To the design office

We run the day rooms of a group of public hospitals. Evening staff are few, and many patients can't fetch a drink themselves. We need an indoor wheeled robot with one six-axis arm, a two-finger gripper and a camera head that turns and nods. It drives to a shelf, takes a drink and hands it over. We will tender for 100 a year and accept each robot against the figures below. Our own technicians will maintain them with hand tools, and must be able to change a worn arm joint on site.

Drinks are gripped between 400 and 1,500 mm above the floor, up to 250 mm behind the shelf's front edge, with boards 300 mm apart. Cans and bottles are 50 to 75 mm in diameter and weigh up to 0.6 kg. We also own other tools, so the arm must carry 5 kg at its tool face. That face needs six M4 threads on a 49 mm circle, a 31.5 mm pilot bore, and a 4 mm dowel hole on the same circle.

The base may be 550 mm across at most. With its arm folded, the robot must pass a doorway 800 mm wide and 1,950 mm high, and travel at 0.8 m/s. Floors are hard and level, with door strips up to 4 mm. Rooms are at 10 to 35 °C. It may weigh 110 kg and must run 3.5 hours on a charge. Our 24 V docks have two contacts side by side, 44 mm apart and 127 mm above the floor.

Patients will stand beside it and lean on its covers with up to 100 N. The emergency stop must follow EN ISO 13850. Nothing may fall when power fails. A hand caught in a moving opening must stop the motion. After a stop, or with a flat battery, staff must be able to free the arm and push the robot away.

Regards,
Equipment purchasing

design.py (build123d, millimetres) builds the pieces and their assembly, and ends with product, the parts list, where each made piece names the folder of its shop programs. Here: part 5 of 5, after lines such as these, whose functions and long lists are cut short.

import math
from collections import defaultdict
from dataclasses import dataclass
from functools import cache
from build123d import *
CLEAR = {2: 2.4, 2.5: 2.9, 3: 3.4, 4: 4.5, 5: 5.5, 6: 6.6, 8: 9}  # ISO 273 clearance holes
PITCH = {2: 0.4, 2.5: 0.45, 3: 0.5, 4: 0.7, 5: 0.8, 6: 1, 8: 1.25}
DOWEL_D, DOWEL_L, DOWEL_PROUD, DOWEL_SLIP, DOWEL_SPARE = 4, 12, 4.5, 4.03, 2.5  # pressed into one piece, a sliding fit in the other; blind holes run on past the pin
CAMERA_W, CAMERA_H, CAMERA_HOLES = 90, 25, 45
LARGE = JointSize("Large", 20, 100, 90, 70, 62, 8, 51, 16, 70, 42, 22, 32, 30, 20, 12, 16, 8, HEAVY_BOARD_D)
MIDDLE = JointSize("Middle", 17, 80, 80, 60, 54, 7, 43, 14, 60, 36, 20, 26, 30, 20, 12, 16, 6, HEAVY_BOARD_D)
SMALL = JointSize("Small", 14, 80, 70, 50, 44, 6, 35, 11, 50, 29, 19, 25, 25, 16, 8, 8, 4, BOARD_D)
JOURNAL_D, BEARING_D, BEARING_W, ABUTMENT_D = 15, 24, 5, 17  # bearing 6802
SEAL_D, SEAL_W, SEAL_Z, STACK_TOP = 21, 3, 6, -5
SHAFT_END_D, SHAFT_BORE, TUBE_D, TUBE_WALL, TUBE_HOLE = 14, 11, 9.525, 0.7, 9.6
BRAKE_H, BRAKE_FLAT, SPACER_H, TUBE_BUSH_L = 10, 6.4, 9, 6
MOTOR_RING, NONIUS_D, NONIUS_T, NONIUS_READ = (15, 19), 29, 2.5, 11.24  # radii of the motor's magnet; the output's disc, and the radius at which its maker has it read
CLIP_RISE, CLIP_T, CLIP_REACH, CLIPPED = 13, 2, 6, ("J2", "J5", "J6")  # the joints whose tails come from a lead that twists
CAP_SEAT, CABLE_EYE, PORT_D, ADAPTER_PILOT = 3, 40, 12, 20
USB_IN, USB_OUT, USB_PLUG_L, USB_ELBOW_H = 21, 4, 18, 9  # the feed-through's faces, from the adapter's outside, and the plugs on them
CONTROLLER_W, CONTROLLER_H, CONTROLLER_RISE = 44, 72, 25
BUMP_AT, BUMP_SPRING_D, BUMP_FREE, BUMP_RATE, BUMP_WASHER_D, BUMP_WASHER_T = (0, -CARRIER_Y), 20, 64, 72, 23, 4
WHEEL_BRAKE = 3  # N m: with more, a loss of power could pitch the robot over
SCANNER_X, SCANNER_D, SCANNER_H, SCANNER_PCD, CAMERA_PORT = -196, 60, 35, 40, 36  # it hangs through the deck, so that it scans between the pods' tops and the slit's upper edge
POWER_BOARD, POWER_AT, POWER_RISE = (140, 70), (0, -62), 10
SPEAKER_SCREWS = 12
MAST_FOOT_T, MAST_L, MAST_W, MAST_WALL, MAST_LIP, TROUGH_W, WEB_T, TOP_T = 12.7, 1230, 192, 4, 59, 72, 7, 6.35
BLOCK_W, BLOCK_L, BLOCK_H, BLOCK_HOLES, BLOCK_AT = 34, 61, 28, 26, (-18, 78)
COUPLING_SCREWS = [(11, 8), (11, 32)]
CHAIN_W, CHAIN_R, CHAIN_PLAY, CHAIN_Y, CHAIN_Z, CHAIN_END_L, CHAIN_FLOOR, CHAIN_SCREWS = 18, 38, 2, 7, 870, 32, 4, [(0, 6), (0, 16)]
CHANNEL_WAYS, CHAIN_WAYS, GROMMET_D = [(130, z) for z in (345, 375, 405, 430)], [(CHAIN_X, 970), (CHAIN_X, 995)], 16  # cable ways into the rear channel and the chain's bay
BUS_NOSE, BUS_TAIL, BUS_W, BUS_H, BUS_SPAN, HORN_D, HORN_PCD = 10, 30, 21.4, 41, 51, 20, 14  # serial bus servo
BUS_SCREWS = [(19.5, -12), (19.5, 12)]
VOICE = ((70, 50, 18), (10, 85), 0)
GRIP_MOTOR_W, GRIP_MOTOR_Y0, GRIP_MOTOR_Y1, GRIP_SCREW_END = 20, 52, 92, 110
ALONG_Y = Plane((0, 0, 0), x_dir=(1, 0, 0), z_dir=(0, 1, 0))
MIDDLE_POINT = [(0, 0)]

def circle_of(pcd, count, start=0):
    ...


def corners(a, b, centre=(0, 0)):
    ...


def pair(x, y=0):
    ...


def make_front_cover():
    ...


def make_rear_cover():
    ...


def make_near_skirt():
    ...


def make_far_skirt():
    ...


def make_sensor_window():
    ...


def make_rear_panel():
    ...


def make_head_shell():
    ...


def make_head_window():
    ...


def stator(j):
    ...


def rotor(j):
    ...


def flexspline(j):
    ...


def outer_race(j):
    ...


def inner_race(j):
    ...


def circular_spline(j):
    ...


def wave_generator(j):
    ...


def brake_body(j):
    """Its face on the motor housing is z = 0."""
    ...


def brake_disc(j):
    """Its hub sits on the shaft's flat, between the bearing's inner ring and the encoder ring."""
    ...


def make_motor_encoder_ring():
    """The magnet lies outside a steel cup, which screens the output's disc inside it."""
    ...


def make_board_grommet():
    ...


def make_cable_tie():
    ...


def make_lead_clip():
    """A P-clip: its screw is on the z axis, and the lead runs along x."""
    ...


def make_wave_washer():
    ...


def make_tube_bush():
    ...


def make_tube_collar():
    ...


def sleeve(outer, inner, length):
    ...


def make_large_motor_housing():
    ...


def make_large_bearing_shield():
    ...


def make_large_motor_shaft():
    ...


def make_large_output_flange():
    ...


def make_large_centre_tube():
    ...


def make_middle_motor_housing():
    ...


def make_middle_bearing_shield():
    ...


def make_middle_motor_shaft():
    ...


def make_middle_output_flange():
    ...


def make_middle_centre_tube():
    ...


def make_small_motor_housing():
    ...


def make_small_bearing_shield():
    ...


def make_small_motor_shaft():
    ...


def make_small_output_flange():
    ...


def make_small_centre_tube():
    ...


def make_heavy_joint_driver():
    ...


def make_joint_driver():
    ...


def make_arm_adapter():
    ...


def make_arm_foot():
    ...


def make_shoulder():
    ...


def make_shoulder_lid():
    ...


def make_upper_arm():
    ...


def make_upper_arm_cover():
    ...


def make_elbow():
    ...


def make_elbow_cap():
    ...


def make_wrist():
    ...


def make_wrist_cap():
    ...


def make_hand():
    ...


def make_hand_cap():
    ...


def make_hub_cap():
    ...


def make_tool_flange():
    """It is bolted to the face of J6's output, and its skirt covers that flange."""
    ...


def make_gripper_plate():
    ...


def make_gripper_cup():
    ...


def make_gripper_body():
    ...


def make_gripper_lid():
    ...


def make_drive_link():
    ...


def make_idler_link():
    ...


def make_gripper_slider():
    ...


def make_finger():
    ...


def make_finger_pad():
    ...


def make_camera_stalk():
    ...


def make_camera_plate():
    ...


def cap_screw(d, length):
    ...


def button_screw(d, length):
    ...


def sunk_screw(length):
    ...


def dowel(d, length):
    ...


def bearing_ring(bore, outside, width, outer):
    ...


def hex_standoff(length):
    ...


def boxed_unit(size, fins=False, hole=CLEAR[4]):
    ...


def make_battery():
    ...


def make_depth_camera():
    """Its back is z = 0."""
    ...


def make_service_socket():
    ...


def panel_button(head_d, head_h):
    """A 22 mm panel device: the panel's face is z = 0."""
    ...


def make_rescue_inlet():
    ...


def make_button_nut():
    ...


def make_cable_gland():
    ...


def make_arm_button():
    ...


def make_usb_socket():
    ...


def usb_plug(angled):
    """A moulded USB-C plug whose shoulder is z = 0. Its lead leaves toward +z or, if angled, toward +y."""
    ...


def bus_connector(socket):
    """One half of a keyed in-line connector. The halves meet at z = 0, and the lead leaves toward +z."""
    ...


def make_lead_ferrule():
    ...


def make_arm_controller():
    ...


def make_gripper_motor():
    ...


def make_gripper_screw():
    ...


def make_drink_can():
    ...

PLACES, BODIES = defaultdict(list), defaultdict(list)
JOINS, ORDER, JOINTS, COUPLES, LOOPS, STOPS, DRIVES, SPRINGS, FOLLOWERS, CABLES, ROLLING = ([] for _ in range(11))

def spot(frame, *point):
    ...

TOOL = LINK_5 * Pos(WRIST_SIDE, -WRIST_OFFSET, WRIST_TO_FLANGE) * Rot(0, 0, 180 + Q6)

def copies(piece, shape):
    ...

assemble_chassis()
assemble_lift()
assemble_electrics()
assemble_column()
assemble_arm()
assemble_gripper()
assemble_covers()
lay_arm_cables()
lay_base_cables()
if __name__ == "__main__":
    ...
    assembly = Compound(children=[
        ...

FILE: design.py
        *copies("Depth camera", make_depth_camera()),  # Depth camera
        *copies("Voice module", boxed_unit(VOICE[0], hole=CLEAR[3])),  # Voice module
        *copies("Head shell", make_head_shell()),  # Head shell
        *copies("Head window", make_head_window()),  # Head window
        *copies("Cap screw M2.5x6", cap_screw(2.5, 6)),  # Cap screw M2.5x6
        *copies("Arm adapter", make_arm_adapter()),  # Arm adapter
        *copies("Cable gland", make_cable_gland()),  # Cable gland
        *copies("USB socket", make_usb_socket()),  # USB socket
        *copies("USB plug", usb_plug(angled=False)),  # USB plug
        *copies("Angled USB plug", usb_plug(angled=True)),  # Angled USB plug
        *copies("Arm button", make_arm_button()),  # Arm button
        *copies("Long standoff", hex_standoff(CONTROLLER_RISE)),  # Long standoff
        *copies("Arm controller", make_arm_controller()),  # Arm controller
        *copies("Arm foot", make_arm_foot()),  # Arm foot
        *copies("Button screw M5x10", button_screw(5, 10)),  # Button screw M5x10
        *copies("Large motor housing", make_large_motor_housing()),  # Large motor housing
        *copies("Large stator", stator(LARGE)),  # Large stator
        *copies("Shaft bearing outer ring", bearing_ring(JOURNAL_D, BEARING_D, BEARING_W, outer=True)),  # Shaft bearing outer ring
        *copies("Shaft bearing inner ring", bearing_ring(JOURNAL_D, BEARING_D, BEARING_W, outer=False)),  # Shaft bearing inner ring
        *copies("Large motor shaft", make_large_motor_shaft()),  # Large motor shaft
        *copies("Large rotor", rotor(LARGE)),  # Large rotor
        *copies("Wave washer", make_wave_washer()),  # Wave washer
        *copies("Large bearing shield", make_large_bearing_shield()),  # Large bearing shield
        *copies("Shaft seal", sleeve(SEAL_D, JOURNAL_D, SEAL_W)),  # Shaft seal
        *copies("Large wave generator", wave_generator(LARGE)),  # Large wave generator
        *copies("Large circular spline", circular_spline(LARGE)),  # Large circular spline
        *copies("Large flexspline", flexspline(LARGE)),  # Large flexspline
        *copies("Large outer race", outer_race(LARGE)),  # Large outer race
        *copies("Large inner race", inner_race(LARGE)),  # Large inner race
        *copies("Heavy brake body", brake_body(LARGE)),  # Heavy brake body
        *copies("Heavy brake disc", brake_disc(LARGE)),  # Heavy brake disc
        *copies("Tube bush", make_tube_bush()),  # Tube bush
        *copies("Motor encoder ring", make_motor_encoder_ring()),  # Motor encoder ring
        *copies("Large centre tube", make_large_centre_tube()),  # Large centre tube
        *copies("Tube collar", make_tube_collar()),  # Tube collar
        *copies("Output encoder ring", sleeve(NONIUS_D, TUBE_HOLE, NONIUS_T)),  # Output encoder ring
        *copies("Board spacer", sleeve(5, 2.7, SPACER_H)),  # Board spacer
        *copies("Heavy joint driver", make_heavy_joint_driver()),  # Heavy joint driver
        *copies("Board grommet", make_board_grommet()),  # Board grommet
        *copies("Cable tie", make_cable_tie()),  # Cable tie
        *copies("Clip spacer", sleeve(5, 2.7, CLIP_RISE)),  # Clip spacer
        *copies("Lead clip", make_lead_clip()),  # Lead clip
        *copies("Cap screw M2.5x40", cap_screw(2.5, 40)),  # Cap screw M2.5x40
        *copies("Bus plug", bus_connector(socket=False)),  # Bus plug
        *copies("Bus socket", bus_connector(socket=True)),  # Bus socket
        *copies("Cap screw M2.5x25", cap_screw(2.5, 25)),  # Cap screw M2.5x25
        *copies("Cap screw M3x30", cap_screw(3, 30)),  # Cap screw M3x30
        *copies("Large output flange", make_large_output_flange()),  # Large output flange
        *copies("Cap screw M3x20", cap_screw(3, 20)),  # Cap screw M3x20
        *copies("Shoulder", make_shoulder()),  # Shoulder
        *copies("Button screw M4x10", button_screw(4, 10)),  # Button screw M4x10
        *copies("Dowel 4x12", dowel(DOWEL_D, DOWEL_L)),  # Dowel 4x12
        *copies("Sunk screw M4x10", sunk_screw(10)),  # Sunk screw M4x10
        *copies("Button screw M4x6", button_screw(4, 6)),  # Button screw M4x6
        *copies("Shoulder lid", make_shoulder_lid()),  # Shoulder lid
        *copies("Upper arm", make_upper_arm()),  # Upper arm
        *copies("Elbow", make_elbow()),  # Elbow
        *copies("Middle motor housing", make_middle_motor_housing()),  # Middle motor housing
        *copies("Middle stator", stator(MIDDLE)),  # Middle stator
        *copies("Middle motor shaft", make_middle_motor_shaft()),  # Middle motor shaft
        *copies("Middle rotor", rotor(MIDDLE)),  # Middle rotor
        *copies("Middle bearing shield", make_middle_bearing_shield()),  # Middle bearing shield
        *copies("Middle wave generator", wave_generator(MIDDLE)),  # Middle wave generator
        *copies("Middle circular spline", circular_spline(MIDDLE)),  # Middle circular spline
        *copies("Middle flexspline", flexspline(MIDDLE)),  # Middle flexspline
        *copies("Middle outer race", outer_race(MIDDLE)),  # Middle outer race
        *copies("Middle inner race", inner_race(MIDDLE)),  # Middle inner race
        *copies("Middle centre tube", make_middle_centre_tube()),  # Middle centre tube
        *copies("Middle output flange", make_middle_output_flange()),  # Middle output flange
        *copies("Upper arm cover", make_upper_arm_cover()),  # Upper arm cover
        *copies("Small motor housing", make_small_motor_housing()),  # Small motor housing
        *copies("Small stator", stator(SMALL)),  # Small stator
        *copies("Small motor shaft", make_small_motor_shaft()),  # Small motor shaft
        *copies("Small rotor", rotor(SMALL)),  # Small rotor
        *copies("Small bearing shield", make_small_bearing_shield()),  # Small bearing shield
        *copies("Small wave generator", wave_generator(SMALL)),  # Small wave generator
        *copies("Small circular spline", circular_spline(SMALL)),  # Small circular spline
        *copies("Small flexspline", flexspline(SMALL)),  # Small flexspline
        *copies("Small outer race", outer_race(SMALL)),  # Small outer race
        *copies("Small inner race", inner_race(SMALL)),  # Small inner race
        *copies("Brake body", brake_body(SMALL)),  # Brake body
        *copies("Brake disc", brake_disc(SMALL)),  # Brake disc
        *copies("Small centre tube", make_small_centre_tube()),  # Small centre tube
        *copies("Joint driver", make_joint_driver()),  # Joint driver
        *copies("Cap screw M3x25", cap_screw(3, 25)),  # Cap screw M3x25
        *copies("Small output flange", make_small_output_flange()),  # Small output flange
        *copies("Cap screw M3x16", cap_screw(3, 16)),  # Cap screw M3x16
        *copies("Elbow cap", make_elbow_cap()),  # Elbow cap
        *copies("Wrist", make_wrist()),  # Wrist
        *copies("Wrist cap", make_wrist_cap()),  # Wrist cap
        *copies("Hand", make_hand()),  # Hand
        *copies("Hand cap", make_hand_cap()),  # Hand cap
        *copies("Hub cap", make_hub_cap()),  # Hub cap
        *copies("Tool flange", make_tool_flange()),  # Tool flange
        *copies("Cap screw M4x30", cap_screw(4, 30)),  # Cap screw M4x30
        *copies("Gripper plate", make_gripper_plate()),  # Gripper plate
        *copies("Gripper body", make_gripper_body()),  # Gripper body
        *copies("Gripper slider", make_gripper_slider()),  # Gripper slider
        *copies("Drive link", make_drive_link()),  # Drive link
        *copies("Dowel 4x32", dowel(4, 32)),  # Dowel 4x32
        *copies("Dowel 4x20", dowel(4, 20)),  # Dowel 4x20
        *copies("Finger", make_finger()),  # Finger
        *copies("Finger pad", make_finger_pad()),  # Finger pad
        *copies("Idler link", make_idler_link()),  # Idler link
        *copies("Gripper motor", make_gripper_motor()),  # Gripper motor
        *copies("Gripper screw", make_gripper_screw()),  # Gripper screw
        *copies("Lead ferrule", make_lead_ferrule()),  # Lead ferrule
        *copies("Gripper lid", make_gripper_lid()),  # Gripper lid
        *copies("Gripper cup", make_gripper_cup()),  # Gripper cup
        *copies("Cap screw M3x10", cap_screw(3, 10)),  # Cap screw M3x10
        *copies("Camera stalk", make_camera_stalk()),  # Camera stalk
        *copies("Camera plate", make_camera_plate()),  # Camera plate
        *copies("Battery", make_battery()),  # Battery
        *copies("Near skirt", make_near_skirt()),  # Near skirt
        *copies("Sensor window", make_sensor_window()),  # Sensor window
        *copies("Far skirt", make_far_skirt()),  # Far skirt
        *copies("Front cover", make_front_cover()),  # Front cover
        *copies("Rear cover", make_rear_cover()),  # Rear cover
        *copies("Rear panel", make_rear_panel()),  # Rear panel
        *copies("Stop button", panel_button(40, 22)),  # Stop button
        *copies("Button nut", make_button_nut()),  # Button nut
        *copies("Reset button", panel_button(22, 6)),  # Reset button
        *copies("Main switch", panel_button(26, 10)),  # Main switch
        *copies("Release button", panel_button(22, 6)),  # Release button
        *copies("Rescue inlet", make_rescue_inlet()),  # Rescue inlet
        *copies("Service socket", make_service_socket()),  # Service socket
        *copies("Drink can", make_drink_can()),  # Drink can
    ])

    WHITE, BLACK, BRIGHT = "white paint", "black anodised", "anodised aluminium"
    SIZES = (LARGE, MIDDLE, SMALL)
    made = {
        ("mild steel S235", "black paint"): ["Floor plate", "Deck"],
        ("mild steel S235", "zinc steel"): ["Cover bracket", "Battery guard", "Bearing retainer", "Axle clamp", "Camera hanger", "Camera stand", "Scanner plate"],
        ("steel DC01", "black paint"): ["Hatch tray"],
        ("free-cutting steel 11SMnPb30", "zinc steel"): ["Post"],
        ("stainless steel 303", "stainless steel"): ["Spring guide"],
        ("stainless steel 304", "stainless steel"): [f"{j.name} centre tube" for j in SIZES],
        ("alloy steel 42CrMo4", "blackened steel"): [f"{j.name} motor shaft" for j in SIZES],
        ("spring steel", "blackened steel"): ["Wheel spring"],
        ("brass C360", "brass"): ["Gripper slider"],
        ("phosphor bronze", "bronze"): ["Tube bush"],
        ("aluminium 6063-T6", BRIGHT): ["Mast"],
        ("aluminium 6061-T6", BRIGHT): ["Wheel carrier", "Mast foot", "Top plate", "Motor plate", "Lower bearing block", "Upper bearing block", "Carriage plate", "Nut block", "Pan hub", "Tool flange", "Tube collar",
                                        *[f"{j.name} {piece}" for j in SIZES for piece in ("motor housing", "bearing shield", "output flange")]],
        ("aluminium 6061-T6", "#6e6c6b paint"): ["Arm bridge", "Camera stalk"],
        ("aluminium 6061-T6", BLACK): ["Gripper plate", "Gripper cup", "Gripper body", "Gripper lid", "Drive link", "Idler link", "Finger", "Camera plate"],
        ("aluminium 6061-T6", WHITE): ["Arm adapter"],
        ("aluminium 5052-H32", WHITE): ["Front panel", "Rear panel"],
        ("aluminium 5052-H32", "#8b8987 paint"): ["Slot backing"],
        ("aluminium 5052-H32", BRIGHT): ["Tilt bracket", "Servo stand"],
        ("aluminium A356", WHITE): ["Arm foot", "Shoulder", "Upper arm", "Elbow", "Wrist", "Hand"],
        ("ABS", "white plastic"): ["Front cover", "Rear cover", "Backing band"],
        ("resin", WHITE): ["Near skirt", "Far skirt", "Column cap", "Head shell", "Head floor", "Upper arm cover"],
        ("PA12", WHITE): ["Shoulder lid", "Elbow cap", "Wrist cap", "Hand cap", "Hub cap"],
        ("acrylic", "black plastic"): ["Sensor window", "Head window"],
        ("rubber NBR", "black rubber"): ["Finger pad"],
        ("FR4", "green plastic"): ["Heavy joint driver", "Joint driver", "Power board"]}
    pieces = {name: {"folder": name.lower().replace(" ", "_"), "material": material, "finish": finish} for (material, finish), names in made.items() for name in names}

    def threads(d, points, z0, z1, plane=Plane.XY, male=False, pitch=None):
        return [{"male": male, "d": d, "pitch": pitch or PITCH[d], "from": spot(plane.location, *p, z0), "to": spot(plane.location, *p, z1)} for p in points]

    def bought(piece, name, grams, finish="steel", material="steel", threaded=None):
        pieces[piece] = {"bought": name, "grams": grams, "finish": finish, "material": material, **({"threads": threaded} if threaded else {})}

    # Cap screws are of class 12.9 and the other heads stainless; all screws go in with medium thread lock.
    for piece in PLACES:
        for start, standard in (("Cap screw", "ISO4762"), ("Button screw", "ISO7380"), ("Sunk screw", "ISO10642"), ("Dowel", "ISO2338")):
            if piece.startswith(start):
                pieces[piece] = {"bought": piece.replace(start, standard), "finish": "stainless steel" if start in ("Button screw", "Sunk screw") else "steel"}
    pieces.update({"Insert": {"bought": "INSERT M3x6"}, "Clinch nut": {"bought": "CLINCH M4"}, "Cable gland": {"bought": "GLAND M12", "finish": "black plastic"}})
    for half, grams in (("inner", 6), ("outer", 15)):
        pieces.update({f"Shaft bearing {half} ring": {"bought": "BEARING 6802"}, f"Floating bearing {half} ring": {"bought": "BEARING 6000"}})
        bought(f"Fixed bearing {half} ring", "angular contact ball bearing 7001, 12 x 28 x 8", grams)

    for j, watts, torque, (spline, flex, wave, outer, inner, wound, magnets) in ((LARGE, 250, 0.8, (90, 85, 60, 170, 195, 270, 85)), (MIDDLE, 160, 0.5, (62, 62, 40, 130, 136, 170, 55)), (SMALL, 80, 0.25, (40, 45, 25, 90, 90, 110, 32))):
        reducer = f"strain wave reducer size {j.gear}, {j.ratio}:1, high-torque hollow hat type with sealed crossed roller bearing"  # lasting and repeated peak: 64 and 107, 35 and 56, 14 and 30 N m
        for piece, grams in (("circular spline", spline), ("flexspline", flex), ("wave generator", wave), ("outer race", outer)):
            bought(f"{j.name} {piece}", reducer, grams)
        bought(f"{j.name} inner race", reducer, inner, threaded=threads(3, j.spline_holes, j.spline_z, j.spline_z - 9))
        for piece, grams, finish in (("stator", wound, "copper"), ("rotor", magnets, "nickel")):
            bought(f"{j.name} {piece}", f"frameless brushless motor {j.stator_d} mm, 24 V {watts} W, {torque} N m", grams, finish)
    for kind, torque, weights in (("Heavy brake", 1.3, (105, 17)), ("Brake", 0.5, (70, 12))):
        for piece, grams in zip(("body", "disc"), weights):
            bought(f"{kind} {piece}", f"spring-applied brake 24 V 4 W, {torque} N m", grams, "blackened steel")
    bought("Wave washer", "wave washer for a 24 mm bearing, 25 N", 0.12, "blackened steel", "spring steel")
    pieces["Wave washer"]["flexible"] = True
    bought("Motor encoder ring", "magnetic encoder ring 38 mm, 14 poles, on a screening steel hub", 26, "dark grey plastic")
    bought("Output encoder ring", "two-track nonius encoder disc 29 x 9.6, 32 and 31 pole pairs, on a steel back", 9, "dark grey plastic")
    bought("Board grommet", "sleeved cable grommet 4.6 x 8.5 x 1.6", 0.3, "black rubber", "rubber")
    bought("Cable tie", "cable tie 2.5 mm", 0.1, "black plastic", "PA6")
    bought("Lead clip", "P-clip for a 5 mm bundle", 0.2, "black plastic", "PA6")
    bought("Clip spacer", f"spacer sleeve 2.7 x 5 x {CLIP_RISE}", 0.5, "aluminium", "aluminium")
    bought("USB plug", "USB-C plug, moulded on its lead", 3, "black plastic", "plastic")
    bought("Angled USB plug", "right-angle USB-C plug, moulded on its lead", 4, "black plastic", "plastic")
    bought("Bump spring", f"die spring ISO 10243 {BUMP_SPRING_D} x {BUMP_FREE}, heavy load, {BUMP_RATE} N/mm", 55, "red paint", "spring steel")
    bought("Bump washer", "thick washer DIN 6340 M8", 11, "blackened steel")
    bought("Slot edge", "switching edge 24 V, two channels, self-adhesive foot, trips at 20 N, gives 10 mm", 12, "white plastic", "rubber EPDM")
    for piece in ("Bus plug", "Bus socket"):
        bought(piece, "keyed and latching in-line plug and socket, two contacts of 20 A and four of 2 A", 2, "yellow plastic", "plastic")
    bought("Lead ferrule", "strain relief ferrule for a 4.5 mm lead", 4, "nickel", "brass")
    bought("USB socket", "USB-C 3 feed-through socket M12", 12, "nickel", "brass", threads(PORT_D, MIDDLE_POINT, 0, -USB_IN, male=True, pitch=1.5))
    bought("Shaft seal", "lip seal 15 x 21 x 3 NBR", 1, "black rubber", "rubber NBR")
    bought("Short grommet", f"cable grommet 11 x {GROMMET_D} x {MAST_WALL}", 1.2, "black rubber", "rubber")
    bought("Board spacer", "spacer sleeve 2.7 x 5 x 9", 0.4, "aluminium", "aluminium")
    bought("Guide bush", "PTFE-lined bronze bush 12 x 14 x 20", 6, "bronze", "bronze")
    for piece, length in (("Short standoff", POWER_RISE), ("Long standoff", CONTROLLER_RISE)):
        bought(piece, f"hexagon spacer M3 x {length}, male and female", length / 5, "brass", "brass", threads(3, MIDDLE_POINT, 0, -6, male=True) + threads(3, MIDDLE_POINT, length, length - 7))
    for piece, grams, finish in (("Hub motor stator", 1900, "steel"), ("Hub motor wheel", 1700, "black rubber")):
        bought(piece, f"hub motor wheel 6.5 inch, 24 V 150 W, with encoder, sealed bearings and spring-applied brake {WHEEL_BRAKE} N m", grams, finish)
    for piece, grams, finish in (("Caster plate", 150, "zinc steel"), ("Caster fork", 170, "zinc steel"), ("Caster wheel", 150, "dark grey plastic")):
        bought(piece, "swivel castor 75 mm, polyurethane, 60 kg", grams, finish)
    for piece, name, grams, finish in (
            ("Battery", "LiFePO4 battery 24 V 30 Ah with protection board, 60 A fuse and thermistor", 7500, "blue plastic"), ("Computer", "embedded GPU computer 12 V 60 W with wireless module", 1500, "dark grey paint"),
            ("Ethernet switch", "Ethernet hub, five ports, 12 V 3 W", 200, "dark grey paint"), ("Lift driver", "servo driver 24 V 20 A, 50 A peak, with safe torque off, brake output and release input, CAN", 400, "black paint"),
            ("Wheel driver", "twin hub motor driver 24 V 2 x 15 A with quick stop, safe torque off, two brake outputs and release input, CAN", 500, "black paint"), ("Voltage converter", "DC converter 24 V to 12 V 15 A", 300, "aluminium"),
            ("Contactor", "DC contactor 60 A with mirror contact, coil 24 V 2 W", 200, "black plastic"), ("Brake chopper", "brake chopper with its resistor, clamps at 30.5 V, 900 W for a second", 200, "aluminium"),
            ("Safety relay", "two-channel safety relay 24 V with manual reset, feedback loop, and instant, on-delayed and off-delayed outputs", 150, "yellow plastic"), ("Navigation controller", "navigation controller with inertial unit, 12 V 15 W", 300, "dark grey paint"),
            ("USB hub", "USB 3 hub, seven ports, 12 V 3 A", 280, "grey paint"), ("Terminal block", "terminal block, four poles, 12 V 10 A", 20, "#2f9e55 plastic"),
            ("Voice module", "USB microphone array and servo bus adapter 5 V 1 W", 50, "black plastic"), ("Arm controller", "arm controller module 24 V 5 W, Ethernet, CAN, RS485, with bus terminals and a fused tool output", 60, "green plastic"),
            ("Service socket", "USB panel socket on a lead", 15, "black plastic"), ("Charging block", "charging contact holder, two poles, 30 V 15 A", 70, "black plastic"), ("Charging contact", "charging contact pad 30 V 15 A with knurled stud", 9, "brass")):
        bought(piece, name, grams, finish, "plastic" if "plastic" in finish else "brass" if finish == "brass" else "aluminium")
    bought("Laser scanner", "laser scanner 12 V 3 W", 190, "black plastic", "plastic", threads(3, circle_of(SCANNER_PCD, 3), 0, -6))
    bought("Depth camera", "depth camera 90 x 25 x 25, USB 5 V 3 W", 72, "#2b2b2b paint", "aluminium", threads(3, pair(CAMERA_HOLES / 2), 0, 5))
    bought("Loudspeaker", "loudspeaker 50 mm with grille, 4 ohm 3 W", 60, "black plastic", "plastic", threads(3, pair(SPEAKER_SCREWS), 0, 6))
    bought("Rail", "profile rail linear guide 15 mm, self-lubricating", 1130)
    bought("Rail block", "profile rail linear guide 15 mm, self-lubricating", 180, threaded=threads(4, corners(BLOCK_HOLES, BLOCK_HOLES), BLOCK_H, BLOCK_H - 6))
    bought("Ball screw", "ball screw 16 x 10 with machined ends and grease nipple", 1250, threaded=threads(12, MIDDLE_POINT, 0, -14, male=True, pitch=1))
    bought("Ball nut", "ball screw 16 x 10 with machined ends and grease nipple", 220)
    bought("Fixed chain end", "drag chain end bracket 18 x 18 with tie comb and M3 inserts", 6, "black plastic", "PA6-GF30", threads(3, CHAIN_SCREWS, 0, CHAIN_FLOOR))
    bought("Moving chain end", "drag chain end bracket 18 x 18 with tie comb", 5, "black plastic", "PA6-GF30")
    bought("Lock nut", "bearing lock nut M12 x 1", 15, "blackened steel", threaded=threads(12, MIDDLE_POINT, 0, -12, pitch=1))
    bought("Coupling", "clamping jaw coupling 30 x 40, bores 10 and 14", 55, "aluminium", "aluminium", threads(3, COUPLING_SCREWS, -0.5, -10, Plane.XZ))
    for piece, grams, finish in (("Lift motor", 1500, "black paint"), ("Lift motor rotor", 350, "steel")):
        bought(piece, "servo motor 60 mm, 24 V 400 W, 1.27 N m, with brake and absolute encoder", grams, finish)
    bought("Buffer", "rubber buffer 12 x 12 with M4 stud", 4, "black rubber", "rubber", threads(4, MIDDLE_POINT, 0, -8, male=True))
    bought("Limit switch", "inductive proximity sensor M8 x 1, 24 V, range 2 mm", 15, "nickel", "brass", threads(8, MIDDLE_POINT, 0, -10, male=True, pitch=1))
    for piece, name, finish in (("Stop button", "emergency stop button 22 mm, latching, two channels", "red plastic"), ("Reset button", "push button 22 mm 24 V", "blue plastic"), ("Main switch", "main switch 22 mm 24 V 32 A", "black plastic"),
                                ("Release button", "push button 22 mm 24 V 3 A, spring return", "yellow plastic"), ("Rescue inlet", "DC inlet socket 22 mm 24 V 3 A with changeover contact", "black plastic")):
        bought(piece, name, 45, finish, "plastic", threads(22, MIDDLE_POINT, 0, -14, male=True, pitch=1))
    bought("Button nut", "panel nut M22 x 1", 6, "nickel", "brass", threads(22, MIDDLE_POINT, 0, 5, pitch=1))
    bought("Arm button", "push button M12 24 V", 6, "black plastic", "brass", threads(PORT_D, MIDDLE_POINT, 0, -16, male=True, pitch=1.5))
    servo = "serial bus servo 12 V, 2 N m, two horns"
    bought("Head servo", servo, 55, "black plastic", "aluminium", [t for s in (-1, 1) for t in threads(3, BUS_SCREWS, s * BUS_W / 2, s * 3, Plane.XZ)])
    bought("Head servo horn", servo, 10, "aluminium", "aluminium", [t for s in (-1, 1) for t in threads(2.5, circle_of(HORN_PCD, 4, 45), s * BUS_SPAN / 2, s * (BUS_H / 2 + 0.2))])
    motor = "gear motor 20 mm, 24 V 8 W, 0.1 N m, with M4 lead screw and RS485 driver"
    bought("Gripper motor", motor, 60)
    bought("Gripper screw", motor, 6, threaded=threads(4, MIDDLE_POINT, GRIP_MOTOR_Y1, GRIP_SCREW_END, ALONG_Y, male=True))
    bought("Drink can", "drink can 200 ml", 215, "#17702f paint", "aluminium")
    pieces["Drink can"]["prop"] = True

    product = {
        "name": "Mobile manipulator with lift column",
        "yearly": 100,
        "pieces": pieces,
        "bodies": dict(BODIES),
        "joins": JOINS,
        "joints": JOINTS,
        "stops": STOPS,
        "loops": LOOPS,
        "couples": COUPLES,
        "springs": SPRINGS,
        "followers": FOLLOWERS,
        "drives": DRIVES,
        "tools": [{"on": "Tool flange-1", "at": spot(TOOL, 0, 0, 0), "payload_kg": 5}],
        "rolls": {"along": [-1, 0, 0], "wheels": ROLLING},  # for level floors
        # With 5 kg stretched out at the top of the lift and the castors swung in, a castor lifts at 45 N m fore or aft and 25 N m toward the arm's side, the wheels' springs counted
        # (82 and 63 N m on rigid wheels). The wheels' brakes, falling in without a ramp, ask 37 and 18 N m of that.
        # Rails. 24 V, 60 A: battery with its own fuse, power board; the charging block feeds the battery's protection board, which keeps the pads dead.
        # 24 V motion, behind two contactors in series: wheel driver, lift driver and arm (a 20 A fuse each; a peak of 50 A lasts under half a second), and the brake chopper (10 A fuse),
        # which takes the braking energy while the contactors are open. The rail is precharged through both channels of the safety relay and a 2 A fuse, half a second before the contactors close.
        # 24 V logic, behind a 15 A fuse and the main switch: safety relay (3 A fuse) and converter. 12 V, 15 A from the converter, with a fuse for each branch:
        # computer 7.5 A, Ethernet and navigation controller 3 A, USB hub 4 A, terminal block 5 A, head servos 3 A.
        # Hub motors, their encoders and brakes: wheel driver (orange). Lift motor (17 A, 46 A peak), brake and encoder (orange) and both limit switches: lift driver.
        # The lift driver slows to 30 mm/s over the last 150 mm at each end of the open slot. The switching edges there are in both channels of the stop circuit; even from full speed the lift stands within their give.
        # J1 to J6: 24 V, hold line, release line and CAN from the arm controller through the centre tubes (red), with the CAN's end resistor in J6's spare lead holes. Each driver feeds its motor (blue) and
        # brake (yellow) by soldered leads and reads both encoders. Phase currents, rated and peak: J1 and J2 11 and 20 A, J3 7 and 13 A (heavy driver); J4 to J6 3 and 6 A (8 A bridge).
        # Gripper motor: the arm controller's tool output and RS485, by the outside wrap and the gland. Arm button: arm controller.
        # Wrist camera: USB hub, by the outside wrap, the adapter's feed-through socket and the drag chain. Scanner, two front cameras and the docking camera astern: navigation controller.
        # Head camera and voice module: USB hub, up the mast; the voice module's adapter runs the bus of both head servos.
        # Each of the three stop buttons opens both channels of the safety relay (yellow). At once the precharge, the hold line and the lift's torque drop, so that the brakes of arm and lift fall in, and the wheel
        # driver ramps down at 0.7 m/s2. After 1.5 s the wheels' torque and both contactors drop, and their brakes fall in (stop category 1). The gripper's screw locks itself; head and computers stay on.
        # The reset button restores it only if both mirror contacts have closed. The wheels ramp at 0.5 m/s2, and run faster than 0.3 m/s only with the arm folded and the lift in its lower third.
        # Release buttons (yellow): while one is held it lifts the brakes of the arm (which must be supported), the lift or the wheels, with all bridges dead. They are fed by the safety relay's
        # signal contact, closed only after a stop, or, with the battery flat, from the rescue inlet.
        "cables": CABLES,
        "order": ORDER,
        "show": [
            {"move": {"roll": 250, "lift": 120, "head tilt": -15, "head pan": 20}, "seconds": 1.4},
            {"move": {"lift": 320, "J2": 45, "J3": -45, "J4": 75, "head pan": 45}, "seconds": 1.6},
            {"move": {"J2": 70, "J3": -70, "J1": 15, "J6": -15, "J5": 4}, "seconds": 0.9},
            {"move": {"grip": 3}, "seconds": 0.5},
            {"move": {"grip": 0}, "seconds": 0.5},
            {"move": {"roll": 0, "lift": 0, "J1": 0, "J2": 0, "J3": 0, "J4": 0, "J5": 0, "J6": 0, "head pan": 0, "head tilt": 0}, "seconds": 2.5}],
        "spec": {"grams": 87500, "size": [None, None, 1730], "volts": 24, "run_hours": 3.5}}
